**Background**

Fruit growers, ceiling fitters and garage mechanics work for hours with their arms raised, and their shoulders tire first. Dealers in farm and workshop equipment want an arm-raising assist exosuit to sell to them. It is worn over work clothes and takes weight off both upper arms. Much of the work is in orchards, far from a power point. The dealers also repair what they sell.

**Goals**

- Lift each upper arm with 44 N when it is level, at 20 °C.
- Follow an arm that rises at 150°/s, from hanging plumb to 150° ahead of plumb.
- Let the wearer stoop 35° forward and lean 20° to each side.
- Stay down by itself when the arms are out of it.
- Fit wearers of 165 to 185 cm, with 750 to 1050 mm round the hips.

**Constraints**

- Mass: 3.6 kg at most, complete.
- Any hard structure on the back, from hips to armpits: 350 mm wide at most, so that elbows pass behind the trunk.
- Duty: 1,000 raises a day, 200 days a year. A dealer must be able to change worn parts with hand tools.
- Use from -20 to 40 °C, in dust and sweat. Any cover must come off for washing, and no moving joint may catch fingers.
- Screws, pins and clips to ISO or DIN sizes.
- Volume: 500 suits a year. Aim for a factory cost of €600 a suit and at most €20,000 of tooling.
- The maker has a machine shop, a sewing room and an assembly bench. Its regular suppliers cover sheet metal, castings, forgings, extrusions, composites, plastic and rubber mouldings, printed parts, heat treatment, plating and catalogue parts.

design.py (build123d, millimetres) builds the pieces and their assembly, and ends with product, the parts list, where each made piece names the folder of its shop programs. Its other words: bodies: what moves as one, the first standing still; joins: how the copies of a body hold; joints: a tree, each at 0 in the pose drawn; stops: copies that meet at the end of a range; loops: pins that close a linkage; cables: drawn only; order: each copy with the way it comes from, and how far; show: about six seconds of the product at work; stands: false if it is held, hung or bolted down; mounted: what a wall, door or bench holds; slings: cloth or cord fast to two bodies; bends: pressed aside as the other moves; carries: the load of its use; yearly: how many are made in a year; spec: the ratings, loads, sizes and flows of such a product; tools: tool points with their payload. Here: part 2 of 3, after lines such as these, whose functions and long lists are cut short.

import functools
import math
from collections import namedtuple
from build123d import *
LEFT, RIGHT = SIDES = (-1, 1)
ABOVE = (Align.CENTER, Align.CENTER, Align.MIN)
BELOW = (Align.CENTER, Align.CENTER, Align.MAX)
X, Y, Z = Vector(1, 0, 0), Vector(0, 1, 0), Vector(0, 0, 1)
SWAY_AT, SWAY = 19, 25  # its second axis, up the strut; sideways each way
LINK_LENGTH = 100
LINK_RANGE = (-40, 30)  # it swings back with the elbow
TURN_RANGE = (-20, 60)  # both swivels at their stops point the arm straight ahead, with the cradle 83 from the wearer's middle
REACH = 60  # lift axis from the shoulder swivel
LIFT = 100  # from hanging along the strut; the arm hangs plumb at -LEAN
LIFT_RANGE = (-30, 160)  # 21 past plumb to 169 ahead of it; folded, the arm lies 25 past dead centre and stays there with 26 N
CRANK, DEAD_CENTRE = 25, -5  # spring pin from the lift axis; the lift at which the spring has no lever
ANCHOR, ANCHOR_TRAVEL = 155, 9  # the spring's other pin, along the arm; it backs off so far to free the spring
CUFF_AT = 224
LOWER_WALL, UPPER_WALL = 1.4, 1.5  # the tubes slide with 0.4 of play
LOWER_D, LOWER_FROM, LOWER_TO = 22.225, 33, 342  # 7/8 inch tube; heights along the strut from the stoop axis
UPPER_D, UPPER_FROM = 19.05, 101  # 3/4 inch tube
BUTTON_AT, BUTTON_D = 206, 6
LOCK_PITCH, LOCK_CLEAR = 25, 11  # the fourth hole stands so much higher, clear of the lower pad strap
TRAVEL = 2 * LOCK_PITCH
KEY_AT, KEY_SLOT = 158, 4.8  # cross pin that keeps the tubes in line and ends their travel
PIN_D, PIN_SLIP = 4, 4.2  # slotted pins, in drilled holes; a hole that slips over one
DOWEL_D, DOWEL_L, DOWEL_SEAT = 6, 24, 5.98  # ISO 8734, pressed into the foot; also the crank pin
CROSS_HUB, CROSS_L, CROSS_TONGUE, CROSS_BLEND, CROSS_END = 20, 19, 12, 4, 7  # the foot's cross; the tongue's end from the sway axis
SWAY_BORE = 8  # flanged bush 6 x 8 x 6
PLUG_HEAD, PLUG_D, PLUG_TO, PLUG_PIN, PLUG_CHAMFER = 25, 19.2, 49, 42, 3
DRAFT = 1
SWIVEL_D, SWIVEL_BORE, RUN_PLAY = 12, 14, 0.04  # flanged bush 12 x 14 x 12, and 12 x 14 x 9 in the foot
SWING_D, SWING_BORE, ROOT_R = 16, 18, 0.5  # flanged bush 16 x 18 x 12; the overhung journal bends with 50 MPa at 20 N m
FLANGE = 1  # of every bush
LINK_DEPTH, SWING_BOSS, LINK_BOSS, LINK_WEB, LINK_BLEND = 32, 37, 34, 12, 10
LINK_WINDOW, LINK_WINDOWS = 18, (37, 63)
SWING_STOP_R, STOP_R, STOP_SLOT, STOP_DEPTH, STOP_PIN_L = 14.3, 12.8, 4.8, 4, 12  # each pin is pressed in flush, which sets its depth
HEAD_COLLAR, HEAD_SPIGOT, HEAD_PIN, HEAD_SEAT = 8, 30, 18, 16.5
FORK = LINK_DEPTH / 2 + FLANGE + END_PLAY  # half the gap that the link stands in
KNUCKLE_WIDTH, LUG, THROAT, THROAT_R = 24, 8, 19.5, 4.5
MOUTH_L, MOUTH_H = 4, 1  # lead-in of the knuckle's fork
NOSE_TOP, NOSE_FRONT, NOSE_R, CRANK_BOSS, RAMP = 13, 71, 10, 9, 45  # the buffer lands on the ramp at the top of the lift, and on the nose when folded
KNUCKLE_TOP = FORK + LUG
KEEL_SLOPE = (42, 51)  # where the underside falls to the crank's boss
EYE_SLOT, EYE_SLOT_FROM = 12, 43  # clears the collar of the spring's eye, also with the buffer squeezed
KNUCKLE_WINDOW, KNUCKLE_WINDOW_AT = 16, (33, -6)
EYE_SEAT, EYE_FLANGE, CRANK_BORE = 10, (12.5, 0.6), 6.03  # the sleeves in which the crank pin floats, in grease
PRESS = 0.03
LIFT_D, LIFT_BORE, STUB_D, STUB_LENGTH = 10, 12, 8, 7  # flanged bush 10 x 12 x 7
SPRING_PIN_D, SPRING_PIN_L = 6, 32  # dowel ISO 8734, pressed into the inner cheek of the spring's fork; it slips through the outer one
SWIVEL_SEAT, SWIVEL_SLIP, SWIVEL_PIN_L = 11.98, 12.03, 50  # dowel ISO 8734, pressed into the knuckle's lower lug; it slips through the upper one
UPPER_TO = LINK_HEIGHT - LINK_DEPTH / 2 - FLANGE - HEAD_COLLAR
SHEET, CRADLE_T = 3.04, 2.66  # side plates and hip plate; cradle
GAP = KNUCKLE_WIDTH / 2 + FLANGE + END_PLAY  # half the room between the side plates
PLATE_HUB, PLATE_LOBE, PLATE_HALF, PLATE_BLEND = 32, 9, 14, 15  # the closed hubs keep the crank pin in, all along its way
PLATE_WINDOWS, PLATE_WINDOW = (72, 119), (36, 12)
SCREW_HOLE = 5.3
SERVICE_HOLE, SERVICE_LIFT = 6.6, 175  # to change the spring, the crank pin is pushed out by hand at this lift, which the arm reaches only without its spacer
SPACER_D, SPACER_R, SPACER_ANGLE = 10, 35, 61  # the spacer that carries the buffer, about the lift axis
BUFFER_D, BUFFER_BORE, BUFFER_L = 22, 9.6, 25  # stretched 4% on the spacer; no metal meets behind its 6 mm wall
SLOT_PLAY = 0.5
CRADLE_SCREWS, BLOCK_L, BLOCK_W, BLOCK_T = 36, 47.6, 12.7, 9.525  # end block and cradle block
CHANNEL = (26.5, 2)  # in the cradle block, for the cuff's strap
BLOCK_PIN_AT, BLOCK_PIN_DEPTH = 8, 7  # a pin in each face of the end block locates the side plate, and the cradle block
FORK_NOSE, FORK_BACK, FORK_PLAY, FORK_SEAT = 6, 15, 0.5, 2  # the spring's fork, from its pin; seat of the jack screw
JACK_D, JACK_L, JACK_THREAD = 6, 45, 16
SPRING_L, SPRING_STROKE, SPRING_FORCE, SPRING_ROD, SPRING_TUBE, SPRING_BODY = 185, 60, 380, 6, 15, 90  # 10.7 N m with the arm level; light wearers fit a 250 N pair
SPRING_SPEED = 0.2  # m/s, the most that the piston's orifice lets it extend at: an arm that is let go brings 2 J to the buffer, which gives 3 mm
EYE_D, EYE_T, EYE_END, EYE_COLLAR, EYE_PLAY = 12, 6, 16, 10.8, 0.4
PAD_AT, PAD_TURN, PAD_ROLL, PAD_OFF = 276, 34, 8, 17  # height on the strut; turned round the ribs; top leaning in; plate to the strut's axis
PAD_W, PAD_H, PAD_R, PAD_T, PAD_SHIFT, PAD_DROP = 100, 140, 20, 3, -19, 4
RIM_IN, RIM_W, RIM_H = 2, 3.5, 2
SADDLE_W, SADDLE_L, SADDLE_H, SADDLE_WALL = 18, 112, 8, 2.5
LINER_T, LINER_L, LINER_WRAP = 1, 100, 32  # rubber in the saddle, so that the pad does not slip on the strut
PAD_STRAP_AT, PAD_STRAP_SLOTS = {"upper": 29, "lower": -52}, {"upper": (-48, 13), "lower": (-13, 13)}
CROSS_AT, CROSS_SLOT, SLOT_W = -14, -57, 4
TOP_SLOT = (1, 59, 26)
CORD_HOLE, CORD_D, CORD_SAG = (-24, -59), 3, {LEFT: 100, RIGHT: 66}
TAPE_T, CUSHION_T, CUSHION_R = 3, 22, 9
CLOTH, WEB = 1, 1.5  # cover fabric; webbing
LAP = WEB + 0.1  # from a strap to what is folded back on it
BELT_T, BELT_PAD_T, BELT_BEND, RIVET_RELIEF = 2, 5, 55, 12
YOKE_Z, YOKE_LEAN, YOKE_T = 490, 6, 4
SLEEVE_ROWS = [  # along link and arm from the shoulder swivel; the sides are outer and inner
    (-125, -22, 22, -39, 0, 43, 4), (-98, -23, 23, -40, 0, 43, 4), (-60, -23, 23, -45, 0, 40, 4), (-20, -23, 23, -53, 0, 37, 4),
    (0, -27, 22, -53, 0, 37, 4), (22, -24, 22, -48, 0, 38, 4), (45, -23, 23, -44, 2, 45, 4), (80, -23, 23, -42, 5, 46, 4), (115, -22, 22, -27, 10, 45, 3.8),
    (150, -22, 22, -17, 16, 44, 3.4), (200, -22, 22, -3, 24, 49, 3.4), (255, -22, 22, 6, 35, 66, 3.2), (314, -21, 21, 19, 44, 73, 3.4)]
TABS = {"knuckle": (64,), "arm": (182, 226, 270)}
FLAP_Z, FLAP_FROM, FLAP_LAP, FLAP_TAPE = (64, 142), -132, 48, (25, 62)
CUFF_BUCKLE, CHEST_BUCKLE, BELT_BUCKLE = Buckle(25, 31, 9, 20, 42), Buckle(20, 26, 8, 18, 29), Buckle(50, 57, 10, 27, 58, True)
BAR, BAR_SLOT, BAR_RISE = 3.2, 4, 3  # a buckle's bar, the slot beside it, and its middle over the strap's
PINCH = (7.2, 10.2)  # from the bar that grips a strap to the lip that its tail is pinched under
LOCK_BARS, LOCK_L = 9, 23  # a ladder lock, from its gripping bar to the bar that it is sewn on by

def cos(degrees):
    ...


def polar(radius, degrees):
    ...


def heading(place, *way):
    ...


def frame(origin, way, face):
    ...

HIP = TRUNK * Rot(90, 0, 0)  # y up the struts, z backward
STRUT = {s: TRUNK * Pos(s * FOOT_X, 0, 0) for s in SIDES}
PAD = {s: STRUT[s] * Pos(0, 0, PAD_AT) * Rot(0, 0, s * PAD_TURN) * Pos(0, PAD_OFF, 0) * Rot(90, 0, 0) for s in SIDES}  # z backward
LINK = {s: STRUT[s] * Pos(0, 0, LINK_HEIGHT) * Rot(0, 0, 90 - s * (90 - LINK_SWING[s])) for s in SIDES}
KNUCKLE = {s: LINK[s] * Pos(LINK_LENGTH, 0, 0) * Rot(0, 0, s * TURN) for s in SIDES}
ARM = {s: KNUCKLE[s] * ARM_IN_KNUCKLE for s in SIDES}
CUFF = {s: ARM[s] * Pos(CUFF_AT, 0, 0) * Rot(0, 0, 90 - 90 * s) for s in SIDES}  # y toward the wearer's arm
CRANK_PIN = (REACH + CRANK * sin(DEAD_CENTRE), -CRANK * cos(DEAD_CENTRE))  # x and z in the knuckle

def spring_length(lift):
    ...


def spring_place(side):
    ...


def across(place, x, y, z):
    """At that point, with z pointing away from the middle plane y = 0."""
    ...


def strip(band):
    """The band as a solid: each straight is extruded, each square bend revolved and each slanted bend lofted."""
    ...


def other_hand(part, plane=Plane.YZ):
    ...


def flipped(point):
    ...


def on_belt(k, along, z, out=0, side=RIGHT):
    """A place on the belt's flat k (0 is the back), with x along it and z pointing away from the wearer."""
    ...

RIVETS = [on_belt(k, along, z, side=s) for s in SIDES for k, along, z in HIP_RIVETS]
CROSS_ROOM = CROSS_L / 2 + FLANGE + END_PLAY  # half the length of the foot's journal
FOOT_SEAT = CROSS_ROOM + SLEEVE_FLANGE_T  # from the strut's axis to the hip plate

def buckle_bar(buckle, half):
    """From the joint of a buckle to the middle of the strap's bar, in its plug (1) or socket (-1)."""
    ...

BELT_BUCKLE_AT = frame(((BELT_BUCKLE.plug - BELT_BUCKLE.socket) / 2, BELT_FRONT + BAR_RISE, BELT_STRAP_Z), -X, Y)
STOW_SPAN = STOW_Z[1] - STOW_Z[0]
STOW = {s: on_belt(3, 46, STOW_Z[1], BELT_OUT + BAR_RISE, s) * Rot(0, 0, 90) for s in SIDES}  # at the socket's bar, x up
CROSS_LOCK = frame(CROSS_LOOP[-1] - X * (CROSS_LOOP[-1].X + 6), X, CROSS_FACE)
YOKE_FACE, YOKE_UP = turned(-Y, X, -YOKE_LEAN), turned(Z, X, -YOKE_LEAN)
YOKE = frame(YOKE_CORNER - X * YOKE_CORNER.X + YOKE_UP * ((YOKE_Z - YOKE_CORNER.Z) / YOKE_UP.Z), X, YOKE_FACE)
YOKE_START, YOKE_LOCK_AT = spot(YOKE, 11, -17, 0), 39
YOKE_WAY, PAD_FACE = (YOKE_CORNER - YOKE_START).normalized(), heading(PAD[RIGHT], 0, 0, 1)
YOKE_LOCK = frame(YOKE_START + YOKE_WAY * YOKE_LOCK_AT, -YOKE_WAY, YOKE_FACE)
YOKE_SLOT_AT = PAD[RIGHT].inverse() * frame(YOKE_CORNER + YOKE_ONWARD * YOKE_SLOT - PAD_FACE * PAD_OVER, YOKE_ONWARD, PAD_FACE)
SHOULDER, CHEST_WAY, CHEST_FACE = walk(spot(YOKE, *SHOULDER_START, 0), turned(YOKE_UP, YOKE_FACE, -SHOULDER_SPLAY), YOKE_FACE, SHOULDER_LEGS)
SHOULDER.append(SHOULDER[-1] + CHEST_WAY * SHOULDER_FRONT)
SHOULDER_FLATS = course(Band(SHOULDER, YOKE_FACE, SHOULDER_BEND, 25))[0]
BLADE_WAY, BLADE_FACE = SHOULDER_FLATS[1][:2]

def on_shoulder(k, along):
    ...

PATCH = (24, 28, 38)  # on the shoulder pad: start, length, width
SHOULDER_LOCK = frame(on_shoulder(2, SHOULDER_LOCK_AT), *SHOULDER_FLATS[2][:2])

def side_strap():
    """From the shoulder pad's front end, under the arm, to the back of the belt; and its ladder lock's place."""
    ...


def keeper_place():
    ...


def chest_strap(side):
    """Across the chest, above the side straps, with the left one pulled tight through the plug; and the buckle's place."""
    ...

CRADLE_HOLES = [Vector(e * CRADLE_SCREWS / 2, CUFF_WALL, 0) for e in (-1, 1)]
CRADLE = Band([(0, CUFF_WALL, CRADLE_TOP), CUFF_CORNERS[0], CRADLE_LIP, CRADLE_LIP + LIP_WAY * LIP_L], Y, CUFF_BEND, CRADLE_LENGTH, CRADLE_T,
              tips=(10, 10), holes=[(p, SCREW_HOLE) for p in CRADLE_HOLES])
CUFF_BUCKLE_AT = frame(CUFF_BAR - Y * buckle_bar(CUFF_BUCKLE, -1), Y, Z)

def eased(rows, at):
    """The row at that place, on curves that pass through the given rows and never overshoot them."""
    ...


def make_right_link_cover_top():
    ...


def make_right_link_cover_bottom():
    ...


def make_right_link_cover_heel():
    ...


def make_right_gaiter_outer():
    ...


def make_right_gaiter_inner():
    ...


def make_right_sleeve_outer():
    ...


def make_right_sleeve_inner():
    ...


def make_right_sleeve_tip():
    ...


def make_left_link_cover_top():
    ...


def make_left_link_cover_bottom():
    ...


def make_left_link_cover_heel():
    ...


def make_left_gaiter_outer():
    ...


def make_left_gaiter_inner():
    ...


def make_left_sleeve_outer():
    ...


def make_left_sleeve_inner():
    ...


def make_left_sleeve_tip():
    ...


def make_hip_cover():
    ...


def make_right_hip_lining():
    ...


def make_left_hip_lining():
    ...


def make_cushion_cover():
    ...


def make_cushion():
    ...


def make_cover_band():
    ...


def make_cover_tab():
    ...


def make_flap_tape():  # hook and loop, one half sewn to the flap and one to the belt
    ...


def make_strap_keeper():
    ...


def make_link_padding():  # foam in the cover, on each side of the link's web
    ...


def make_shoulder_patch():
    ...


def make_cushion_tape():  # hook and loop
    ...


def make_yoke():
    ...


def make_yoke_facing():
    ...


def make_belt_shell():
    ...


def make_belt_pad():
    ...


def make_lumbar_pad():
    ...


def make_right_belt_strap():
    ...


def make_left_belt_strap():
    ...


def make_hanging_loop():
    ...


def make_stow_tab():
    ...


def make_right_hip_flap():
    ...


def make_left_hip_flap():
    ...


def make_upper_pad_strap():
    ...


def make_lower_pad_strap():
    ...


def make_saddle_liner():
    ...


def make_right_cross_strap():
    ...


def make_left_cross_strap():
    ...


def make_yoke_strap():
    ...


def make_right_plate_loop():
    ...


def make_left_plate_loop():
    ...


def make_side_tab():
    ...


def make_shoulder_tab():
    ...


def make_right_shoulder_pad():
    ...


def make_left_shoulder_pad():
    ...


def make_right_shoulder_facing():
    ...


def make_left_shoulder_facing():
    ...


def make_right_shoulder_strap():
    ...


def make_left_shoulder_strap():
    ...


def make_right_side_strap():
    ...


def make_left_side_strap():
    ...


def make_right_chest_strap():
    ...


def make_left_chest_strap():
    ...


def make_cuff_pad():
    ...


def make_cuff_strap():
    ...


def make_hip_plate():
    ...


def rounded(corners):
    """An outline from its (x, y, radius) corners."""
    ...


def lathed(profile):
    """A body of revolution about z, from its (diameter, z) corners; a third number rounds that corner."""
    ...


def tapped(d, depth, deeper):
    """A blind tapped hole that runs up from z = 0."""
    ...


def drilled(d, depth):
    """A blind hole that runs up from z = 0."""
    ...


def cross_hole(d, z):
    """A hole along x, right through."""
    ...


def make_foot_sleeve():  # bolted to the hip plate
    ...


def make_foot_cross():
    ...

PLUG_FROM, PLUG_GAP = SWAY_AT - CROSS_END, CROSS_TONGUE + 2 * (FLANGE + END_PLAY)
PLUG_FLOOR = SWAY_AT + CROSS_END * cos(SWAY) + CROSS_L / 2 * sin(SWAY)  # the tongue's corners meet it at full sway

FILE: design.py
PLUG_PROFILE = [(0, PLUG_TO), (PLUG_D - 2, PLUG_TO), (PLUG_D, PLUG_TO - 1), (PLUG_D, LOWER_FROM), (PLUG_HEAD - 2, LOWER_FROM), (PLUG_HEAD, LOWER_FROM - 1),
                (PLUG_HEAD, PLUG_FROM + PLUG_CHAMFER), (PLUG_HEAD - 2 * PLUG_CHAMFER, PLUG_FROM), (0, PLUG_FROM)]


def make_foot_plug():  # a fork for the cross
    with BuildPart() as plug:
        add(lathed(PLUG_PROFILE))
        with Locations((0, 0, PLUG_FLOOR)):
            Box(2 * PLUG_HEAD, PLUG_GAP, PLUG_FLOOR, align=BELOW, mode=Mode.SUBTRACT)
        with Locations((0, 0, SWAY_AT)):
            Cylinder(DOWEL_SEAT / 2, 2 * PLUG_HEAD, rotation=(90, 0, 0), mode=Mode.SUBTRACT)
        add(cross_hole(PIN_D, PLUG_PIN), mode=Mode.SUBTRACT)
    return plug.part


LOCK_AT = [BUTTON_AT + step for step in (-TRAVEL, -LOCK_PITCH, 0, LOCK_PITCH + LOCK_CLEAR, TRAVEL)]
LOWER_PINS = (PLUG_PIN, KEY_AT)


def make_lower_strut():
    with BuildPart() as tube:
        with BuildSketch(Plane.XY.offset(LOWER_FROM)):
            Circle(LOWER_D / 2)
            Circle(LOWER_D / 2 - LOWER_WALL, mode=Mode.SUBTRACT)
        extrude(amount=LOWER_TO - LOWER_FROM)
        with BuildSketch(Plane.XZ):  # lock holes, facing backward
            with Locations(*[(0, z) for z in LOCK_AT]):
                Circle((BUTTON_D + 0.5) / 2)
        extrude(amount=LOWER_D, mode=Mode.SUBTRACT)
        for z in LOWER_PINS:
            add(cross_hole(PIN_D, z), mode=Mode.SUBTRACT)
    return tube.part


def make_upper_strut():
    with BuildPart() as tube:
        with BuildSketch(Plane.XY.offset(UPPER_FROM)):
            Circle(UPPER_D / 2)
            Circle(UPPER_D / 2 - UPPER_WALL, mode=Mode.SUBTRACT)
        extrude(amount=UPPER_TO - UPPER_FROM)
        with BuildSketch(Plane.XZ):
            with Locations((0, BUTTON_AT)):
                Circle((BUTTON_D + 0.3) / 2)
        extrude(amount=UPPER_D, mode=Mode.SUBTRACT)
        with BuildSketch(Plane.YZ):  # the cross pin runs in this slot
            with Locations((0, KEY_AT)):
                SlotOverall(2 * TRAVEL + PIN_D, KEY_SLOT, rotation=90)
        extrude(amount=UPPER_D, both=True, mode=Mode.SUBTRACT)
        with Locations((0, 0, UPPER_TO)):  # reamed for the head's spigot
            Cylinder(HEAD_SEAT / 2, HEAD_SPIGOT + 2, align=BELOW, mode=Mode.SUBTRACT)
            Cone(HEAD_SEAT / 2, HEAD_SEAT / 2 + ROOT_R, ROOT_R, align=BELOW, mode=Mode.SUBTRACT)
        add(cross_hole(PIN_D, UPPER_TO - HEAD_PIN), mode=Mode.SUBTRACT)
    return tube.part


HEAD_TOP, SPIGOT_D, SWING_JOURNAL = HEAD_COLLAR + 2 * FORK, HEAD_SEAT - RUN_PLAY, SWING_D - RUN_PLAY
HEAD_PROFILE = [(0, HEAD_TOP), (SWING_JOURNAL - 1, HEAD_TOP), (SWING_JOURNAL, HEAD_TOP - 0.5), (SWING_JOURNAL, HEAD_COLLAR, ROOT_R), (SWING_BOSS - 1, HEAD_COLLAR), (SWING_BOSS, HEAD_COLLAR - 0.5),
                (SWING_BOSS, 0.5), (SWING_BOSS - 1, 0), (SPIGOT_D, 0, ROOT_R), (SPIGOT_D, 1 - HEAD_SPIGOT), (SPIGOT_D - 2, -HEAD_SPIGOT), (0, -HEAD_SPIGOT)]
SWIVEL_THREAD = (6, 13, 17)


def make_strut_head():
    with BuildPart() as head:
        add(lathed(HEAD_PROFILE))
        with Locations(Pos(0, 0, HEAD_TOP) * Rot(180, 0, 0)):
            add(tapped(*SWIVEL_THREAD), mode=Mode.SUBTRACT)
        with Locations((0, -SWING_STOP_R, 0)):
            Cylinder(PIN_D / 2, HEAD_COLLAR, align=ABOVE, mode=Mode.SUBTRACT)
        add(cross_hole(PIN_D, -HEAD_PIN), mode=Mode.SUBTRACT)
    return head.part


# ================================================================ back plate
PAD_MIDDLE = Pos(PAD_SHIFT, 0, 0) * Rot(0, 0, PAD_ROLL) * Pos(0, -PAD_DROP, 0)


def saddle(wall):
    """The ridge that the strut lies in; with a wall, the room under it."""
    with BuildPart() as ridge:
        with BuildSketch(Plane.XY.offset(-PAD_T if wall else -1)):
            RectangleRounded(SADDLE_W - 2 * wall, SADDLE_L - 2 * wall, 4 - wall)
        extrude(amount=SADDLE_H - wall + (PAD_T if wall else 1), taper=DRAFT)
        with Locations((0, 0, PAD_OFF)):
            Cylinder(LOWER_D / 2 + LINER_T + wall, 2 * SADDLE_L, rotation=(90, 0, 0), mode=Mode.SUBTRACT)
    return ridge.part


def back_plate_outside():
    with BuildPart() as plate:
        with BuildSketch(Plane(PAD_MIDDLE).offset(-PAD_T)):
            RectangleRounded(PAD_W, PAD_H, PAD_R)
        extrude(amount=PAD_T, taper=2 * DRAFT)
        fillet(plate.faces().sort_by(Axis.Z)[-1].edges(), 1.2)
        with BuildSketch(Plane(PAD_MIDDLE)):  # raised rim
            RectangleRounded(PAD_W - 2 * RIM_IN, PAD_H - 2 * RIM_IN, PAD_R - RIM_IN)
            RectangleRounded(PAD_W - 2 * (RIM_IN + RIM_W), PAD_H - 2 * (RIM_IN + RIM_W), PAD_R - RIM_IN - RIM_W, mode=Mode.SUBTRACT)
        extrude(amount=RIM_H, taper=20)
        with BuildSketch(mode=Mode.PRIVATE) as gap:  # the cross strap lies in a gap of the rim
            with Locations((CROSS_SLOT - 10, CROSS_AT)):
                Rectangle(26, 43)
        extrude(-gap.sketch.face().moved(Pos(0, 0, RIM_H + 1)), RIM_H + 1, taper=20, mode=Mode.SUBTRACT)
        add(saddle(0))
        with BuildSketch(mode=Mode.PRIVATE) as slots:
            for which, y in PAD_STRAP_AT.items():
                with Locations(*[(x, y) for x in PAD_STRAP_SLOTS[which]]):
                    RectangleRounded(SLOT_W, 22, 1.2)
            with Locations((CROSS_SLOT, CROSS_AT)):
                RectangleRounded(SLOT_W, 40, 1.2)
            with Locations(PAD_MIDDLE * Pos(*TOP_SLOT[:2])):
                RectangleRounded(TOP_SLOT[2], SLOT_W, 1.2)
            with Locations(Pos(*tuple(YOKE_SLOT_AT.position)[:2]) * Rot(0, 0, YOKE_SLOT_AT.orientation.Z)):
                RectangleRounded(SLOT_W, 27, 1.2)
            with Locations(CORD_HOLE):
                Circle(4.4 / 2)
        extrude([-slot.moved(Pos(0, 0, RIM_H + 1)) for slot in slots.sketch.faces()], PAD_T + RIM_H + 2, taper=DRAFT, mode=Mode.SUBTRACT)
    return plate.part


@functools.cache
def make_right_back_plate():
    with BuildPart() as plate:
        add(back_plate_outside())
        add(saddle(SADDLE_WALL), mode=Mode.SUBTRACT)
    return plate.part


def make_left_back_plate():
    return other_hand(make_right_back_plate())


# ================================================================ shoulder
def arc_slot(radius, first, last, width, pin):
    """A curved slot about the origin, whose ends stop a pin at the angles first and last."""
    slack = math.degrees((width - pin) / 2 / radius)
    return radius, first + slack, last - first - 2 * slack


STOP_SLOTS = [(0, arc_slot(SWING_STOP_R, -90 - LINK_RANGE[1], -90 - LINK_RANGE[0], STOP_SLOT, PIN_D)), (LINK_LENGTH, arc_slot(STOP_R, *TURN_RANGE, STOP_SLOT, PIN_D))]


def link_outline():
    with BuildSketch() as outline:
        Circle(SWING_BOSS / 2)
        with Locations((LINK_LENGTH, 0)):
            Circle(LINK_BOSS / 2)
        with Locations((LINK_LENGTH / 2, 0)):
            Rectangle(LINK_LENGTH, LINK_WEB)
        fillet([v for v in outline.vertices() if abs(abs(v.Y) - LINK_WEB / 2) < 0.01], LINK_BLEND)
    return outline.sketch


def make_link():  # turned over for the left side, so both faces have the stop slots
    with BuildPart() as link:
        extrude(link_outline(), LINK_DEPTH / 2, both=True)
        Cylinder(SWING_BORE / 2, LINK_DEPTH, mode=Mode.SUBTRACT)
        with Locations((LINK_LENGTH, 0)):
            Cylinder(SWIVEL_BORE / 2, LINK_DEPTH, mode=Mode.SUBTRACT)
        chamfer([e for e in link.edges().filter_by(GeomType.CIRCLE) if e.is_closed], 0.5)
        with BuildSketch(Plane.XY.offset(LINK_DEPTH / 2 - STOP_DEPTH), Plane.XY.offset(-LINK_DEPTH / 2)):
            for x, slot in STOP_SLOTS:
                SlotArc(Edge.make_circle(slot[0], Plane((x, 0, 0)), slot[1], slot[1] + slot[2]), STOP_SLOT)
        extrude(amount=STOP_DEPTH, mode=Mode.SUBTRACT)
        with BuildSketch(Plane.XZ):
            with Locations(*[(x, 0) for x in LINK_WINDOWS]):
                Circle(LINK_WINDOW / 2)
        extrude(amount=LINK_BOSS, both=True, mode=Mode.SUBTRACT)
    return link.part


def buffer_at(lift):
    """The buffer's middle, as x and z in the knuckle."""
    return Vector(REACH, 0) + Vector(polar(SPACER_R, lift - 90 + SPACER_ANGLE))


def knuckle_outline():
    """Seen from the side: the fork for the link, the ramp and the nose that stop the buffer at the ends of the lift, and the crank's boss under the nose."""
    tail, keel = -KNUCKLE_WIDTH / 2, CRANK_PIN[1] - CRANK_BOSS
    top, folded = (buffer_at(lift) for lift in LIFT_RANGE[::-1])
    touch, fall = top - Vector(polar(BUFFER_D / 2, 90 - RAMP)), math.tan(math.radians(RAMP))
    to_buffer = folded - Vector(NOSE_FRONT, NOSE_TOP)
    slant = math.atan2(to_buffer.X, -to_buffer.Y) - math.asin(BUFFER_D / 2 / to_buffer.length)  # the nose's front is a tangent of the folded buffer
    mouth = [(tail, FORK + MOUTH_H, 0), (tail + MOUTH_L, FORK, 0), (THROAT, FORK, THROAT_R)]
    corners = [(tail, -KNUCKLE_TOP, 0), (KEEL_SLOPE[0], -KNUCKLE_TOP, 8), (KEEL_SLOPE[1], keel, 8), (NOSE_FRONT + (NOSE_TOP - keel) * math.tan(slant), keel, 2),
               (NOSE_FRONT, NOSE_TOP, NOSE_R), (touch.X + (touch.Y - NOSE_TOP) / fall, NOSE_TOP, 7), (touch.X - (KNUCKLE_TOP - touch.Y) / fall, KNUCKLE_TOP, 4), (tail, KNUCKLE_TOP, 0),
               *mouth, *[(x, -z, radius) for x, z, radius in mouth[::-1]]]
    return rounded(corners)


def make_knuckle():
    with BuildPart() as knuckle:
        with BuildSketch(Plane.XZ):
            add(knuckle_outline())
            with Locations((REACH, 0)):
                Circle(LIFT_BORE / 2, mode=Mode.SUBTRACT)
            with Locations(CRANK_PIN):
                Circle(EYE_SEAT / 2, mode=Mode.SUBTRACT)
            with Locations(KNUCKLE_WINDOW_AT):
                Circle(KNUCKLE_WINDOW / 2, mode=Mode.SUBTRACT)
        extrude(amount=KNUCKLE_WIDTH / 2, both=True)
        with BuildSketch():  # seen from above: round lugs, and the slot for the spring's eye
            with Locations((LINK_LENGTH / 2, 0)):
                SlotCenterToCenter(LINK_LENGTH, KNUCKLE_WIDTH)
            with Locations((EYE_SLOT_FROM + 30, 0)):
                SlotOverall(60, EYE_SLOT, mode=Mode.SUBTRACT)
            Circle(SWIVEL_SEAT / 2, mode=Mode.SUBTRACT)
        extrude(amount=2 * KNUCKLE_TOP, both=True, mode=Mode.INTERSECT)
        with Locations((0, 0, FORK)):
            Cylinder(SWIVEL_SLIP / 2, LUG, align=ABOVE, mode=Mode.SUBTRACT)
        with Locations((STOP_R, 0, FORK)):
            Cylinder(PIN_D / 2, LUG, align=ABOVE, mode=Mode.SUBTRACT)
        chamfer([e for e in knuckle.edges().filter_by(GeomType.CIRCLE) if round(2 * e.radius, 2) in (LIFT_BORE, EYE_SEAT, SWIVEL_SEAT, SWIVEL_SLIP) and e.is_closed
                 and (abs(e.arc_center.Y) > KNUCKLE_WIDTH / 2 - 0.01 or abs(e.arc_center.Z) > KNUCKLE_TOP - 0.01)], 0.5)
    return knuckle.part


# ================================================================ arm unit
ANCHOR_SLOT_W = SPRING_PIN_D + SLOT_PLAY
SPACER_AT = polar(SPACER_R, SPACER_ANGLE)
PLATE_SCREWS = [SPACER_AT, *((CUFF_AT + e * CRADLE_SCREWS / 2, 0) for e in (-1, 1))]


def make_side_plate():
    end, spread = PLATE_SCREWS[-1][0] + 7.5, math.degrees(math.acos((PLATE_HUB - PLATE_LOBE) / SPACER_R))
    with BuildPart() as plate:
        with BuildSketch() as outline:
            Circle(PLATE_HUB)
            flanks = [(*polar(PLATE_HUB, SPACER_ANGLE + e * spread), 0) for e in (-1, 1)]  # the spacer's lobe is tangent to the hub
            add(rounded([(0, 0, 0), flanks[0], (*polar(PLATE_HUB / cos(spread), SPACER_ANGLE), PLATE_LOBE), flanks[1]]))
            with Locations((end / 2, 0)):
                RectangleRounded(end, 2 * PLATE_HALF, 10)
            fillet([v for v in outline.vertices() if abs(abs(v.Y) - PLATE_HALF) < 0.01 and v.X < 2 * PLATE_HUB], PLATE_BLEND)
            with Locations(polar(CRANK, DEAD_CENTRE - SERVICE_LIFT)):
                Circle(SERVICE_HOLE / 2, mode=Mode.SUBTRACT)
            with Locations((CUFF_AT + BLOCK_PIN_AT, 0)):
                Circle(PIN_SLIP / 2, mode=Mode.SUBTRACT)
            with Locations((ANCHOR + (SLOT_PLAY + ANCHOR_TRAVEL - RUN_PLAY) / 2, 0)):  # the jack screw presses the spring's pin into the near end
                SlotCenterToCenter(ANCHOR_TRAVEL, ANCHOR_SLOT_W, mode=Mode.SUBTRACT)
            with Locations(*[(x, 0) for x in PLATE_WINDOWS]):
                SlotOverall(*PLATE_WINDOW, mode=Mode.SUBTRACT)
            with Locations(*PLATE_SCREWS):
                Circle(SCREW_HOLE / 2, mode=Mode.SUBTRACT)
            Circle(STUB_D / 2, mode=Mode.SUBTRACT)
        extrude(amount=SHEET)
    return plate.part


STUB_JOURNAL, STUB_SPIGOT = LIFT_D - RUN_PLAY, SHEET - 0.44
STUB_PROFILE = [(5, STUB_SPIGOT), (STUB_D + PRESS - 0.6, STUB_SPIGOT), (STUB_D + PRESS, STUB_SPIGOT - 0.3), (STUB_D + PRESS, 0), (STUB_JOURNAL, 0), (STUB_JOURNAL, 0.5 - STUB_LENGTH),
                (STUB_JOURNAL - 1, -STUB_LENGTH), (5, -STUB_LENGTH)]


def make_lift_stub():  # pressed and screwed into each side plate, so that the spring's rod can cross the lift axis
    return lathed(STUB_PROFILE)


SPACER_PROFILE = [(5, GAP), (SPACER_D - 0.6, GAP), (SPACER_D, GAP - 0.3), (SPACER_D, 0.3 - GAP), (SPACER_D - 0.6, -GAP), (5, -GAP)]


def make_spacer():
    return lathed(SPACER_PROFILE)


EYE_SPACER = (KNUCKLE_WIDTH - EYE_T) / 2 - EYE_PLAY
EYE_SPACER_PROFILE = [(CRANK_BORE, -EYE_SPACER), (EYE_SEAT + PRESS - 1, -EYE_SPACER), (EYE_SEAT + PRESS, 0.5 - EYE_SPACER), (EYE_SEAT + PRESS, 0), (EYE_FLANGE[0], 0), EYE_FLANGE, (CRANK_BORE, EYE_FLANGE[1])]


def make_eye_spacer():  # pressed into each cheek of the knuckle up to its flange: it carries the crank pin and centres the rod's eye
    return lathed(EYE_SPACER_PROFILE)


def make_buffer():
    return ring(BUFFER_BORE, BUFFER_D, BUFFER_L)


FORK_HALF, FORK_SLOT = GAP - FORK_PLAY, EYE_T + 2 * EYE_PLAY


def make_spring_fork():  # slides between the side plates with the spring's pin
    with BuildPart() as fork:
        with BuildSketch():
            throat = EYE_D / 2 + 0.8
            add(rounded([(-FORK_NOSE, -FORK_HALF, 1), (FORK_BACK, -FORK_HALF, 4), (FORK_BACK, FORK_HALF, 4), (-FORK_NOSE, FORK_HALF, 1),
                         (-FORK_NOSE, FORK_SLOT / 2, 1), (throat, FORK_SLOT / 2, 1), (throat, -FORK_SLOT / 2, 1), (-FORK_NOSE, -FORK_SLOT / 2, 1)]))
        extrude(amount=BLOCK_W)
        with Locations(Pos(0, 0, BLOCK_W / 2) * Rot(90, 0, 0)):
            Cylinder(DOWEL_SEAT / 2, 2 * GAP, mode=Mode.SUBTRACT)
            Cylinder((SPRING_PIN_D + 0.1) / 2, GAP, align=ABOVE, mode=Mode.SUBTRACT)
        with Locations((FORK_BACK, 0, BLOCK_W / 2)):
            Cylinder((JACK_D + 0.5) / 2, 2 * FORK_SEAT, rotation=(0, 90, 0), mode=Mode.SUBTRACT)
    return fork.part


def make_end_block():  # ties the side plates together against the cradle's twist, and is the jack screw's nut
    with BuildPart() as block:
        Box(BLOCK_L, BLOCK_W, 2 * GAP)
        Cylinder(JACK_D / 2, BLOCK_L, rotation=(0, 90, 0), mode=Mode.SUBTRACT)
        with Locations(Pos(BLOCK_L / 2, 0, 0) * Rot(0, -90, 0)):
            add(drilled(JACK_D + 0.6, BLOCK_L - JACK_THREAD), mode=Mode.SUBTRACT)
        with GridLocations(CRADLE_SCREWS, 0, 2, 1):
            Cylinder(5 / 2, 2 * GAP, mode=Mode.SUBTRACT)
        with Locations(Pos(BLOCK_PIN_AT, 0, -GAP), Pos(BLOCK_PIN_AT, 0, GAP) * Rot(180, 0, 0)):
            add(drilled(PIN_D, BLOCK_PIN_DEPTH), mode=Mode.SUBTRACT)
    return block.part


def make_cradle_block():
    with BuildPart() as block:
        Box(BLOCK_L, BLOCK_W, BLOCK_T, align=ABOVE)
        with Locations((0, 0, BLOCK_T)):
            Box(CHANNEL[0], BLOCK_W, CHANNEL[1], align=BELOW, mode=Mode.SUBTRACT)
        with GridLocations(CRADLE_SCREWS, 0, 2, 1):
            Cylinder(SCREW_HOLE / 2, BLOCK_T, align=ABOVE, mode=Mode.SUBTRACT)
        with Locations((BLOCK_PIN_AT, 0, 0)):
            Cylinder(PIN_SLIP / 2, BLOCK_T, align=ABOVE, mode=Mode.SUBTRACT)
    return block.part


def make_cradle():
    return strip(CRADLE)


# ================================================================ bought parts
def ring(bore, outside, thick):
    return lathed([(bore, 0), (outside, 0), (outside, thick), (bore, thick)])


def spring_eye(way):
    with BuildPart() as fitting:
        Cylinder(EYE_D / 2, EYE_T)
        with Locations((way * EYE_END / 2, 0, 0)):
            Box(EYE_END, 0.8 * EYE_D, EYE_T)
        with Locations((way * (EYE_END - 1.5), 0, 0)):
            Cylinder(EYE_COLLAR / 2, 3, rotation=(0, 90, 0))
        Cylinder((SPRING_PIN_D + 0.1) / 2, EYE_T, mode=Mode.SUBTRACT)
    return fitting.part


def make_gas_spring_tube():
    with BuildPart() as tube:
        with Locations(Pos(EYE_END, 0, 0) * Rot(0, 90, 0)):
            Cylinder(SPRING_TUBE / 2, SPRING_BODY, align=ABOVE)
        fillet(tube.edges().filter_by(GeomType.CIRCLE), 1.5)
        with Locations(Pos(EYE_END + SPRING_BODY - 9, 0, 0) * Rot(0, 90, 0)):
            Torus(SPRING_TUBE / 2 + 0.6, 1.2, mode=Mode.SUBTRACT)  # rolled in to hold the rod's guide
        with Locations(Pos(EYE_END + SPRING_BODY, 0, 0) * Rot(0, 90, 0)):
            Cylinder(SPRING_ROD / 2 + 0.05, SPRING_BODY - 4, align=BELOW, mode=Mode.SUBTRACT)
        add(spring_eye(1))
    return tube.part


def make_gas_spring_rod():
    with BuildPart() as rod:
        with Locations(Pos(-EYE_END, 0, 0) * Rot(0, 90, 0)):
            Cylinder(SPRING_ROD / 2, SPRING_L - 2 * EYE_END - SPRING_STROKE - 4, align=BELOW)
        add(spring_eye(-1))
    return rod.part


def parallel_pin(d, length):
    lead = 0.2 * d
    with BuildPart() as pin:
        with Locations((0, 0, lead)):
            Cylinder(d / 2, length - lead, align=ABOVE)
        fillet(pin.edges().sort_by(Axis.Z)[-1], 0.08 * d)  # the end that is struck
        Cone(d / 2 - lead * math.tan(math.radians(15)), d / 2, lead, align=ABOVE)
    return pin.part


BUTTON_SEAT, BUTTON_LEAF, BUTTON_STAND = 7.1, 38, 3.2  # the leaf's edges press on the tube's bore


def make_button_spring():
    with BuildPart() as spring:
        with BuildSketch(Plane.XZ):
            with BuildLine():
                z = BUTTON_SEAT - 0.25
                FilletPolyline((5, z), (-5, z), (5 - BUTTON_LEAF, 2.4), (5 - BUTTON_LEAF, -2.4), (-5, -z), (5, -z), radius=1.8)
            trace(line_width=0.5)
        extrude(amount=4, both=True)
    return spring.part


def make_snap_button():
    with BuildPart() as button:
        with Locations((0, 0, BUTTON_SEAT)):
            Cylinder(BUTTON_D / 2, UPPER_D / 2 + BUTTON_STAND - BUTTON_SEAT, align=ABOVE)
        fillet(button.faces().sort_by(Axis.Z)[-1].edges(), 2.4)
    return button.part


def flanged_bush(bore, outside, length, flange):
    return lathed([(bore, FLANGE - 0.3), (bore + 0.6, FLANGE), (flange, FLANGE), (flange, 0), (outside, 0), (outside, FLANGE - length + 0.8), (outside - 0.9, FLANGE - length), (bore, FLANGE - length)])


def button_screw(d, length):
    head, high, key = {5: (9.5, 2.75, 3), 6: (10.5, 3.3, 4)}[d]
    with BuildPart() as screw:
        with BuildSketch(Plane.XZ):
            with BuildLine():
                Polyline((0.3 * head, high), (0, high), (0, -length), (0.38 * d, -length), (d / 2, 0.12 * d - length), (d / 2, 0), (head / 2, 0), (head / 2, 0.15 * high))
                RadiusArc((head / 2, 0.15 * high), (0.3 * head, high), -0.6 * head)
            make_face()
        revolve(axis=Axis.Z)
        with BuildSketch(Plane.XY.offset(high)):
            RegularPolygon(key / 2, 6, major_radius=False)
        extrude(amount=-0.6 * high, mode=Mode.SUBTRACT)
    return screw.part


def make_lock_nut():
    with BuildPart() as nut:
        with BuildSketch():
            RegularPolygon(10 / 2, 6, major_radius=False)
        extrude(amount=5.2)
        Cylinder(9.4 / 2, 7, align=ABOVE)
        Cylinder(6 / 2, 7, align=ABOVE, mode=Mode.SUBTRACT)
    return nut.part


def set_screw(d, length):
    with BuildPart() as screw:
        add(lathed([(0, 0), (d, 0), (d, 0.1 * d - length), (0.8 * d, -length), (0, -length)]))
        with BuildSketch():
            RegularPolygon(d / 4, 6, major_radius=False)
        extrude(amount=-0.58 * d, mode=Mode.SUBTRACT)
    return screw.part


def roll_pin(length):
    with BuildPart() as pin:
        Cylinder(PIN_D / 2, length)
        chamfer(pin.edges().filter_by(GeomType.CIRCLE), 0.4)
        Cylinder(PIN_D / 2 - 0.8, length, mode=Mode.SUBTRACT)
        Box(0.5, PIN_D, length, align=(Align.CENTER, Align.MAX, Align.CENTER), mode=Mode.SUBTRACT)
    return pin.part


def rivet(grip):
    with BuildPart() as body:
        with BuildSketch(Plane.XZ):
            with BuildLine():
                Polyline((3.5, 0), (2, 0), (2, -grip), (3.5, -grip))
                RadiusArc((3.5, -grip), (0, -grip - 2.4), 3.8)
                Line((0, -grip - 2.4), (0, 2.4))
                RadiusArc((0, 2.4), (3.5, 0), 3.8)
            make_face()
        revolve(axis=Axis.Z)
    return body.part


def ladder(strap, lip_end):
    """The bar that grips a strap, at the origin, and the lip that pinches its tail."""
    with BuildPart() as bars:
        Box(BAR, strap + 2, BAR)
        with Locations((PINCH[0], 0, LAP + WEB / 2 - BAR_RISE)):
            Box(lip_end - PINCH[0], strap + 2, 3, align=(Align.MIN, Align.CENTER, Align.MIN))
    return bars.part


def buckle_end(size, length, way):
    """The outside of a buckle's half, from the joint to the strap's end, which is thinner. The plug has a ladder, the socket one bar or a ladder too."""
    bar, grips = buckle_bar(size, way), way > 0 or size.twin
    slot = BAR_SLOT + BAR / 2 + PINCH[1] if grips else BAR_SLOT
    with BuildPart() as half:
        with BuildSketch():
            with Locations((way * length / 2, 0)):
                RectangleRounded(length, size.width, 2)
            with Locations((bar + way * (slot / 2 - BAR / 2 - BAR_SLOT), 0)):
                Rectangle(slot, size.strap + 1, mode=Mode.SUBTRACT)
        extrude(amount=size.thick / 2, both=True)
        with BuildSketch(Plane.XZ):
            side = [(0, size.thick / 2), (length - 13, size.thick / 2), (length - BAR, BAR / 2), (length, BAR / 2)]
            Polygon(*[(way * x, z) for x, z in side], *[(way * x, -z) for x, z in side[::-1]], align=None)
        extrude(amount=size.width, both=True, mode=Mode.INTERSECT)
        if grips:
            with Locations(Pos(bar, 0, 0) * Rot(0, 0, 90 - 90 * way)):
                add(ladder(size.strap, PINCH[1]))
    return half.part


def socket_depth(size):
    return BAR / 2 - buckle_bar(size, -1) - 14


def buckle_socket(size):
    deep = socket_depth(size)
    with BuildPart() as socket:
        add(buckle_end(size, size.socket, -1))
        with Locations((-deep / 2, 0, 0)):
            Box(deep, size.width - 5, size.thick - 3, mode=Mode.SUBTRACT)
        with Locations((-(deep + 6) / 2, 0, 0)):  # windows where fingers press the prongs
            Box(deep - 6, size.width, size.thick - 3, mode=Mode.SUBTRACT)
        with BuildSketch():
            with Locations(*[(-(deep + 6) / 2, e * size.width * 0.6) for e in (-1, 1)]):
                Ellipse((deep - 7) / 2, size.width / 4)
        extrude(amount=size.thick, both=True, mode=Mode.SUBTRACT)
    return socket.part


def buckle_plug(size):
    tip, arm = socket_depth(size) - 1, size.width / 2 - 2.7
    with BuildPart() as plug:
        add(buckle_end(size, size.plug, 1))
        with BuildSketch():
            for e in (-1, 1):  # prongs, each with a shoulder behind the socket's mouth
                prong = [(1, arm - 2.5), (1, arm), (-6.2, arm), (-6.2, size.width / 2), (-tip, arm - 2), (-tip, arm - 4)]
                Polygon(*[(x, e * y) for x, y in prong[::e]], align=None)
            with Locations((1 - 0.4 * tip, 0)):
                Rectangle(0.8 * tip, 3.5)
        extrude(amount=size.thick / 2 - 1.7, both=True)
    return plug.part


def ladder_lock(strap):
    """The straps' middle runs at z = 0: the one that is pulled tight comes from +x, the one that is sewn on from -x."""
    start = -LOCK_BARS - BAR / 2
    with BuildPart() as body:
        with BuildSketch(Plane.XY.offset(WEB / 2)):
            with Locations((start + LOCK_L / 2, 0)):
                RectangleRounded(LOCK_L, strap + 7, 2.5)
                Rectangle(LOCK_L, strap + 1.5, mode=Mode.SUBTRACT)
        extrude(amount=2 * BAR_RISE - WEB / 2)
        with Locations((-LOCK_BARS, 0, BAR_RISE)):
            Box(BAR, strap + 2, BAR)
        with Locations((0, 0, BAR_RISE)):
            add(ladder(strap, start + LOCK_L))
    return body.part


def make_tab_ring():
    with BuildPart() as body:
        with BuildLine():
            FilletPolyline((0, -16), (0, 16), (-17, 16), (-17, -16), radius=3, close=True)
        with BuildSketch(Plane.XZ):
            Circle(2)
        sweep()
    return body.part


def make_cord_lock():
    with BuildPart() as lock:
        Cylinder(5, 14)
        with Locations((0, 0, 7)):
            Cylinder(3.6, 4, align=ABOVE)
        fillet(lock.edges().filter_by(GeomType.CIRCLE).sort_by(Axis.Z)[0], 2)
        Cylinder(CORD_D / 2, 12, rotation=(0, 90, 0), mode=Mode.SUBTRACT)
    return lock.part


# ================================================================ where the copies stand
def mirrored(place, side):
    """The place on that side for a piece that is the same on both sides of its own x axis."""
    return place if side == RIGHT else frame(flipped(place.position), flipped(heading(place, 1, 0, 0)), flipped(heading(place, 0, 0, 1)))


def on_pad(side, x, y, z):
    return PAD[side] * Pos(side * x, y, z)


def pad_middle(side, z):
    return on_pad(side, PAD_SHIFT, 0, z) * Rot(0, 0, side * PAD_ROLL) * Pos(0, -PAD_DROP, 0)


def on_foot(side, out):
    """On the stoop axis, so far out from the strut, with z pointing outward."""
    return STRUT[side] * Pos(side * out, 0, 0) * Rot(0, side * 90, 0)

def under_cover(side, along):
    """On the underside of the arm's cover, with x along it."""
    low, behind, ahead = (eased(SLEEVE_ROWS, along + step)[3] for step in (0, -1, 1))
    return KNUCKLE[side] * Pos(along, 0, low) * Rot(0, -math.degrees(math.atan((ahead - behind) / 2)), 0)


def on_plates(side, x, z, out=0):
    """On the outer and on the inner side plate's outside face."""
    return [across(ARM[side], x, e * side * (GAP + SHEET + out), z) for e in (-1, 1)]


FLIP = Rot(180, 0, 0)
SHOULDER_AXIS = {s: LINK[s] * Pos(LINK_LENGTH, 0, 0) for s in SIDES}
HEAD = {s: STRUT[s] * Pos(0, 0, UPPER_TO) for s in SIDES}
BUTTON = {s: STRUT[s] * frame((0, 0, BUTTON_AT), -Z, -Y) for s in SIDES}
WASHER_T = {4: 0.8, 5: 1, 6: 1.6}
BELT_GRIP = SHEET + BELT_T + WASHER_T[4]
HEAD_WASHER_T = 1.5
LOCKS = (YOKE_LOCK, SHOULDER_LOCK, side_strap()[1])
CRADLE_SEATS = {s: [across(CUFF[s], p.X, p.Y + CRADLE_T / 2, p.Z) for p in CRADLE_HOLES] for s in SIDES}
CORD_LOCK = {s: on_pad(s, CORD_HOLE[0], CORD_HOLE[1] - 24, 4) * Rot(0, 0, 90) for s in SIDES}

if __name__ == "__main__":
    foot_sleeve, foot_cross, foot_plug, lower_strut, upper_strut = make_foot_sleeve(), make_foot_cross(), make_foot_plug(), make_lower_strut(), make_upper_strut()
    strut_head, link, knuckle, swivel_pin, side_plate = make_strut_head(), make_link(), make_knuckle(), parallel_pin(SWIVEL_D, SWIVEL_PIN_L), make_side_plate()
    lift_stub, spacer, eye_spacer, spring_pin, buffer = make_lift_stub(), make_spacer(), make_eye_spacer(), parallel_pin(SPRING_PIN_D, SPRING_PIN_L), make_buffer()
    spring_tube, spring_rod, cradle_block, cradle = make_gas_spring_tube(), make_gas_spring_rod(), make_cradle_block(), make_cradle()
    end_block, spring_fork, jack_screw, liner = make_end_block(), make_spring_fork(), set_screw(JACK_D, JACK_L), make_saddle_liner()
    cuff_pad, arm_strap, cover_band, cover_tab, flap_tape = make_cuff_pad(), make_cuff_strap(), make_cover_band(), make_cover_tab(), make_flap_tape()
    cushion, cushion_cover, cushion_tape = make_cushion(), make_cushion_cover(), make_cushion_tape()
    upper_pad_strap, lower_pad_strap, yoke_strap, side_tab, stow_tab = make_upper_pad_strap(), make_lower_pad_strap(), make_yoke_strap(), make_side_tab(), make_stow_tab()
    shoulder_tab, shoulder_patch, tab_ring, cord_lock = make_shoulder_tab(), make_shoulder_patch(), make_tab_ring(), make_cord_lock()
    button_spring, snap_button, link_padding, keeper, dowel = make_button_spring(), make_snap_button(), make_link_padding(), make_strap_keeper(), parallel_pin(DOWEL_D, DOWEL_L)
    swing_bush, swivel_bush, lift_bush = flanged_bush(SWING_D, SWING_BORE, 12, 24), flanged_bush(SWIVEL_D, SWIVEL_BORE, 12, 20), flanged_bush(LIFT_D, LIFT_BORE, 7, 18)
    stoop_bush, sway_bush, lock_nut = flanged_bush(SWIVEL_D, SWIVEL_BORE, 9, 20), flanged_bush(DOWEL_D, SWAY_BORE, 6, 12), make_lock_nut()
    foot_screw, stub_screw, plate_screw, cradle_screw, head_screw = button_screw(6, 40), button_screw(5, 10), button_screw(5, 12), button_screw(5, 25), button_screw(6, 12)
    m4_washer, m5_washer, foot_washer = ring(4.3, 9, WASHER_T[4]), ring(5.3, 10, WASHER_T[5]), ring(6.4, 18, WASHER_T[6])
    head_washer = ring(6.4, 25, HEAD_WASHER_T)
    long_pin, short_pin, stop_pin, belt_rivet = roll_pin(22), roll_pin(20), roll_pin(STOP_PIN_L), rivet(BELT_GRIP)
    cuff_socket, cuff_plug, strap_lock = buckle_socket(CUFF_BUCKLE), buckle_plug(CUFF_BUCKLE), ladder_lock(25)
    assembly = Compound(children=[
        Pos() * make_belt_shell(),  # Belt shell-1
        Pos() * make_belt_pad(),  # Belt pad-1
        Pos() * make_lumbar_pad(),  # Lumbar pad-1
        Pos() * make_left_belt_strap(),  # Left belt strap-1
        Pos() * make_right_belt_strap(),  # Right belt strap-1
        BELT_BUCKLE_AT * buckle_socket(BELT_BUCKLE),  # Belt buckle socket-1
        BELT_BUCKLE_AT * buckle_plug(BELT_BUCKLE),  # Belt buckle plug-1
        Pos() * make_hanging_loop(),  # Hanging loop-1
        *[STOW[s] * stow_tab for s in SIDES],  # Stow tab
        *[STOW[s] * Pos(-buckle_bar(CUFF_BUCKLE, -1), 0, 0.8) * cuff_socket for s in SIDES],  # Stow socket
        *[STOW[s] * Pos(-STOW_SPAN - 0.25, 0, 0) * tab_ring for s in SIDES],  # Tab ring
        Pos() * make_hip_plate(),  # Hip plate-1
        *[r * Pos(0, 0, BELT_T / 2 + SHEET) * belt_rivet for r in RIVETS],  # Belt rivet
        *[r * Pos(0, 0, -BELT_T / 2) * FLIP * m4_washer for r in RIVETS],  # Belt washer
        *[on_foot(s, -FOOT_SEAT) * foot_sleeve for s in SIDES],  # Foot sleeve
        *[place * foot_washer for s in SIDES for place in (on_foot(s, CROSS_ROOM), on_foot(s, -FOOT_SEAT - SHEET) * FLIP)],  # Foot washer
        *[on_foot(s, CROSS_ROOM + WASHER_T[6]) * foot_screw for s in SIDES],  # Foot screw
        *[on_foot(s, -FOOT_SEAT - SHEET - WASHER_T[6]) * FLIP * lock_nut for s in SIDES],  # Foot nut
        *[STRUT[s] * frame((0, 0, 0), Y, X) * foot_cross for s in SIDES],  # Foot cross
        *[on_foot(s, 0) * Rot(up, 0, 0) * Pos(0, 0, CROSS_L / 2) * stoop_bush for s in SIDES for up in (0, 180)],  # Stoop bush
        *[across(STRUT[s], 0, e * CROSS_TONGUE / 2, SWAY_AT) * sway_bush for s in SIDES for e in (-1, 1)],  # Sway bush
        *[STRUT[s] * Pos(0, 0, SWAY_AT) * Rot(90, 0, 0) * Pos(0, 0, -DOWEL_L / 2) * dowel for s in SIDES],  # Foot pin
        HIP * make_hip_cover(),  # Hip cover-1
        HIP * make_left_hip_lining(),  # Left hip lining-1
        HIP * make_right_hip_lining(),  # Right hip lining-1
        Pos() * make_left_hip_flap(),  # Left hip flap-1
        Pos() * make_right_hip_flap(),  # Right hip flap-1
        *[on_belt(2, FLAP_LAP - FLAP_TAPE[0] / 2, sum(FLAP_Z) / 2, BELT_T / 2, s) * flap_tape for s in SIDES],  # Flap tape
        *[STRUT[s] * foot_plug for s in SIDES],  # Foot plug
        *[STRUT[s] * lower_strut for s in SIDES],  # Lower strut
        *[STRUT[s] * Pos(0, 0, z) * Rot(0, 90, 0) * long_pin for s in SIDES for z in LOWER_PINS],  # Strut pin
        *[STRUT[s] * upper_strut for s in SIDES],  # Upper strut
        *[BUTTON[s] * button_spring for s in SIDES],  # Button spring
        *[BUTTON[s] * snap_button for s in SIDES],  # Snap button
        *[HEAD[s] * strut_head for s in SIDES],  # Strut head
        *[HEAD[s] * Pos(0, 0, -HEAD_PIN) * Rot(0, 90, 0) * short_pin for s in SIDES],  # Head pin
        *[HEAD[s] * Pos(0, -SWING_STOP_R, STOP_PIN_L / 2) * Rot(0, 0, 90) * stop_pin for s in SIDES],  # Swing stop
        PAD[LEFT] * make_left_back_plate(),  # Left back plate-1
        PAD[RIGHT] * make_right_back_plate(),  # Right back plate-1
        *[on_pad(s, 0, PAD_STRAP_AT["upper"], 0) * Rot(0, 0, 90 - 90 * s) * upper_pad_strap for s in SIDES],  # Upper pad strap
        *[on_pad(s, 0, PAD_STRAP_AT["lower"], 0) * lower_pad_strap for s in SIDES],  # Lower pad strap
        *[on_pad(s, PAD_SHIFT + 3, CROSS_AT + 3, -PAD_T - TAPE_T) * cushion_tape for s in SIDES],  # Cushion tape
        *[pad_middle(s, -PAD_T - TAPE_T) * cushion for s in SIDES],  # Cushion
        *[pad_middle(s, -PAD_T - TAPE_T) * cushion_cover for s in SIDES],  # Cushion cover
        *[PAD[s] * liner for s in SIDES],  # Saddle liner
        *[CORD_LOCK[s] * cord_lock for s in SIDES],  # Cord lock
        Pos() * make_left_cross_strap(),  # Left cross strap-1
        Pos() * make_right_cross_strap(),  # Right cross strap-1
        CROSS_LOCK * ladder_lock(38),  # Cross lock-1
        YOKE * Pos(0, 0, WEB / 2) * make_yoke(),  # Yoke-1
        YOKE * Pos(0, 0, WEB / 2 + YOKE_T) * make_yoke_facing(),  # Yoke facing-1
        *[mirrored(frame(YOKE_START, YOKE_WAY, YOKE_FACE), s) * yoke_strap for s in SIDES],  # Yoke strap
        Pos() * make_left_plate_loop(),  # Left plate loop-1
        Pos() * make_right_plate_loop(),  # Right plate loop-1
        *[mirrored(frame(SHOULDER[0], *SHOULDER_FLATS[0][:2]), s) * shoulder_tab for s in SIDES],  # Shoulder tab
        Pos() * make_left_shoulder_pad(),  # Left shoulder pad-1
        Pos() * make_right_shoulder_pad(),  # Right shoulder pad-1
        Pos() * make_left_shoulder_facing(),  # Left shoulder facing-1
        Pos() * make_right_shoulder_facing(),  # Right shoulder facing-1
        *[mirrored(frame(on_shoulder(1, PATCH[0] + PATCH[1] / 2), BLADE_WAY, BLADE_FACE), s) * Pos(0, 0, WEB / 2) * shoulder_patch for s in SIDES],  # Shoulder patch
        Pos() * make_left_shoulder_strap(),  # Left shoulder strap-1
        Pos() * make_right_shoulder_strap(),  # Right shoulder strap-1
        Pos() * make_left_side_strap(),  # Left side strap-1
        Pos() * make_right_side_strap(),  # Right side strap-1
        *[mirrored(LOCKS[2], s) * side_tab for s in SIDES],  # Side tab
        *[mirrored(keeper_place(), s) * keeper for s in SIDES],  # Strap keeper
        *[mirrored(place, s) * strap_lock for s in SIDES for place in LOCKS],  # Ladder lock
        Pos() * make_left_chest_strap(),  # Left chest strap-1
        Pos() * make_right_chest_strap(),  # Right chest strap-1
        chest_strap(RIGHT)[1] * buckle_socket(CHEST_BUCKLE),  # Chest buckle socket-1
        chest_strap(RIGHT)[1] * buckle_plug(CHEST_BUCKLE),  # Chest buckle plug-1
        *[LINK[s] * Rot(90 - 90 * s, 0, 0) * link for s in SIDES],  # Link
        *[LINK[s] * Rot(up, 0, 0) * Pos(0, 0, LINK_DEPTH / 2) * swing_bush for s in SIDES for up in (0, 180)],  # Swing bush
        *[SHOULDER_AXIS[s] * Rot(up, 0, 0) * Pos(0, 0, LINK_DEPTH / 2) * swivel_bush for s in SIDES for up in (0, 180)],  # Swivel bush
        *[HEAD[s] * Pos(0, 0, HEAD_TOP) * head_washer for s in SIDES],  # Head washer
        *[HEAD[s] * Pos(0, 0, HEAD_TOP + HEAD_WASHER_T) * head_screw for s in SIDES],  # Head screw
        *[KNUCKLE[s] * knuckle for s in SIDES],  # Knuckle
        *[KNUCKLE[s] * Pos(0, 0, -SWIVEL_PIN_L / 2) * swivel_pin for s in SIDES],  # Swivel pin
        *[KNUCKLE[s] * Pos(STOP_R, 0, KNUCKLE_TOP - STOP_PIN_L / 2) * stop_pin for s in SIDES],  # Turn stop
        *[across(KNUCKLE[s], REACH, e * s * KNUCKLE_WIDTH / 2, 0) * lift_bush for s in SIDES for e in (-1, 1)],  # Lift bush
        *[ARM[s] * Pos(0, e * s * (GAP + SHEET / 2) + SHEET / 2, 0) * Rot(90, 0, 0) * side_plate for s in SIDES for e in (-1, 1)],  # Side plate
        *[place * lift_stub for s in SIDES for place in on_plates(s, 0, 0, -SHEET)],  # Lift stub
        *[place * m5_washer for s in SIDES for place in on_plates(s, 0, 0)],  # Stub washer
        *[place * stub_screw for s in SIDES for place in on_plates(s, 0, 0, WASHER_T[5])],  # Stub screw
        *[ARM[s] * Pos(SPACER_AT[0], 0, SPACER_AT[1]) * Rot(90, 0, 0) * spacer for s in SIDES],  # Spacer
        *[ARM[s] * Pos(SPACER_AT[0], BUFFER_L / 2, SPACER_AT[1]) * Rot(90, 0, 0) * buffer for s in SIDES],  # Buffer
        *[ARM[s] * Pos(CUFF_AT, 0, 0) * Rot(90, 0, 0) * end_block for s in SIDES],  # End block
        *[place * Pos(0, 0, STOP_PIN_L / 2 - BLOCK_PIN_DEPTH) * stop_pin for s in SIDES for place in on_plates(s, CUFF_AT + BLOCK_PIN_AT, 0, -SHEET)],  # Block pin
        *[place * plate_screw for s in SIDES for place in (*(on_plates(s, *at)[0] for at in PLATE_SCREWS), on_plates(s, *SPACER_AT)[1])],  # Plate screw
        *[ARM[s] * Pos(ANCHOR, 0, 0) * Rot(90 - 90 * s, 0, 0) * Pos(0, 0, -BLOCK_W / 2) * spring_fork for s in SIDES],  # Spring fork
        *[ARM[s] * Pos(ANCHOR + FORK_BACK - FORK_SEAT + JACK_L, 0, 0) * Rot(0, 90, 0) * jack_screw for s in SIDES],  # Jack screw
        *[spring_place(s) * spring_tube for s in SIDES],  # Gas spring tube
        *[spring_place(s) * Pos(spring_length(LIFT), 0, 0) * spring_rod for s in SIDES],  # Gas spring rod
        *[across(KNUCKLE[s], CRANK_PIN[0], e * s * KNUCKLE_WIDTH / 2, CRANK_PIN[1]) * eye_spacer for s in SIDES for e in (-1, 1)],  # Eye spacer
        *[KNUCKLE[s] * Pos(CRANK_PIN[0], 0, CRANK_PIN[1]) * Rot(90 * s, 0, 0) * Pos(0, 0, -DOWEL_L / 2) * dowel for s in SIDES],  # Crank pin
        *[ARM[s] * Pos(ANCHOR, 0, 0) * Rot(90 * s, 0, 0) * Pos(0, 0, -SPRING_PIN_L / 2) * spring_pin for s in SIDES],  # Spring pin
        *[on_plates(s, CUFF_AT, 0)[1] * cradle_block for s in SIDES],  # Cradle block
        *[CUFF[s] * cradle for s in SIDES],  # Cradle
        *[place * m5_washer for s in SIDES for place in CRADLE_SEATS[s]],  # Cradle washer
        *[place * Pos(0, 0, WASHER_T[5]) * cradle_screw for s in SIDES for place in CRADLE_SEATS[s]],  # Cradle screw
        *[CUFF[s] * cuff_pad for s in SIDES],  # Cuff pad
        *[CUFF[s] * arm_strap for s in SIDES],  # Cuff strap
        *[CUFF[s] * CUFF_BUCKLE_AT * cuff_socket for s in SIDES],  # Cuff buckle socket
        *[CUFF[s] * CUFF_BUCKLE_AT * cuff_plug for s in SIDES],  # Cuff buckle plug
        *[across(LINK[s], LINK_LENGTH / 2, e * s * LINK_WEB / 2, 0) * link_padding for s in SIDES for e in (-1, 1)],  # Link padding
        KNUCKLE[LEFT] * make_left_link_cover_top(),  # Left link cover top-1
        KNUCKLE[LEFT] * make_left_link_cover_bottom(),  # Left link cover bottom-1
        KNUCKLE[LEFT] * make_left_link_cover_heel(),  # Left link cover heel-1
        KNUCKLE[LEFT] * make_left_gaiter_outer(),  # Left gaiter outer-1
        KNUCKLE[LEFT] * make_left_gaiter_inner(),  # Left gaiter inner-1
        KNUCKLE[LEFT] * make_left_sleeve_outer(),  # Left sleeve outer-1
        KNUCKLE[LEFT] * make_left_sleeve_inner(),  # Left sleeve inner-1
        KNUCKLE[LEFT] * make_left_sleeve_tip(),  # Left sleeve tip-1
        KNUCKLE[RIGHT] * make_right_link_cover_top(),  # Right link cover top-1
        KNUCKLE[RIGHT] * make_right_link_cover_bottom(),  # Right link cover bottom-1
        KNUCKLE[RIGHT] * make_right_link_cover_heel(),  # Right link cover heel-1
        KNUCKLE[RIGHT] * make_right_gaiter_outer(),  # Right gaiter outer-1
        KNUCKLE[RIGHT] * make_right_gaiter_inner(),  # Right gaiter inner-1
        KNUCKLE[RIGHT] * make_right_sleeve_outer(),  # Right sleeve outer-1
        KNUCKLE[RIGHT] * make_right_sleeve_inner(),  # Right sleeve inner-1
        KNUCKLE[RIGHT] * make_right_sleeve_tip(),  # Right sleeve tip-1
        *[SHOULDER_AXIS[s] * Rot(90 - 90 * s, 0, 0) * cover_band for s in SIDES],  # Cover band
        *[under_cover(s, along) * cover_tab for s in SIDES for places in TABS.values() for along in places],  # Cover tab
    ])

# ================================================================ the product
BLACK, CHARCOAL, COATED, GREY = "#17191a fabric", "#262b2c fabric", "#232c31 fabric", "#8d9498 fabric"
ANODISED, BLUE, PLASTIC = "black anodised", "#3550b8 plastic", "black plastic"


def made(material, finish, *names):
    return {name: {"folder": name.lower().replace(" ", "_"), "material": material, "finish": finish} for name in names}


def hands(*names):
    return [f"{hand} {name}" for name in names for hand in ("Left", "Right")]


def bought(sold_as, *names, **more):
    return {name: {"bought": sold_as, **more} for name in names}


def thread(d, pitch, start, end, male=False, at=Vector(), way=Z):
    return [{"male": male, "d": d, "pitch": pitch, "from": at + way * start, "to": at + way * end}]


def buckle(name, size, finish, grams):
    sold_as = f"side-release buckle {size.strap} mm, acetal, {size.plug + size.socket} long" + ", adjustable at both ends" * size.twin
    return bought(sold_as, f"{name} socket", f"{name} plug", material="pom", finish=finish, grams=grams)


GAS_SPRING = f"gas spring with eyes {SPRING_ROD}/{SPRING_TUBE}, stroke {SPRING_STROKE}, length {SPRING_L}, {SPRING_FORCE} N, extension damped to {SPRING_SPEED} m/s"
SNAP_BUTTON = f"spring clip with one {BUTTON_D} mm push button, for 3/4 inch telescoping tube"
BUSH = {"material": "filled pa6 with solid lubricant", "finish": "dark grey plastic"}
A2 = {"finish": "stainless steel"}  # screws are A2 stainless; those without a lock nut have a thread-locking patch
SLOTTED = {"material": "spring steel", "finish": "zinc steel"}
COVER_PANELS = ("link cover top", "link cover bottom", "link cover heel", "gaiter outer", "gaiter inner", "sleeve outer", "sleeve inner", "sleeve tip")
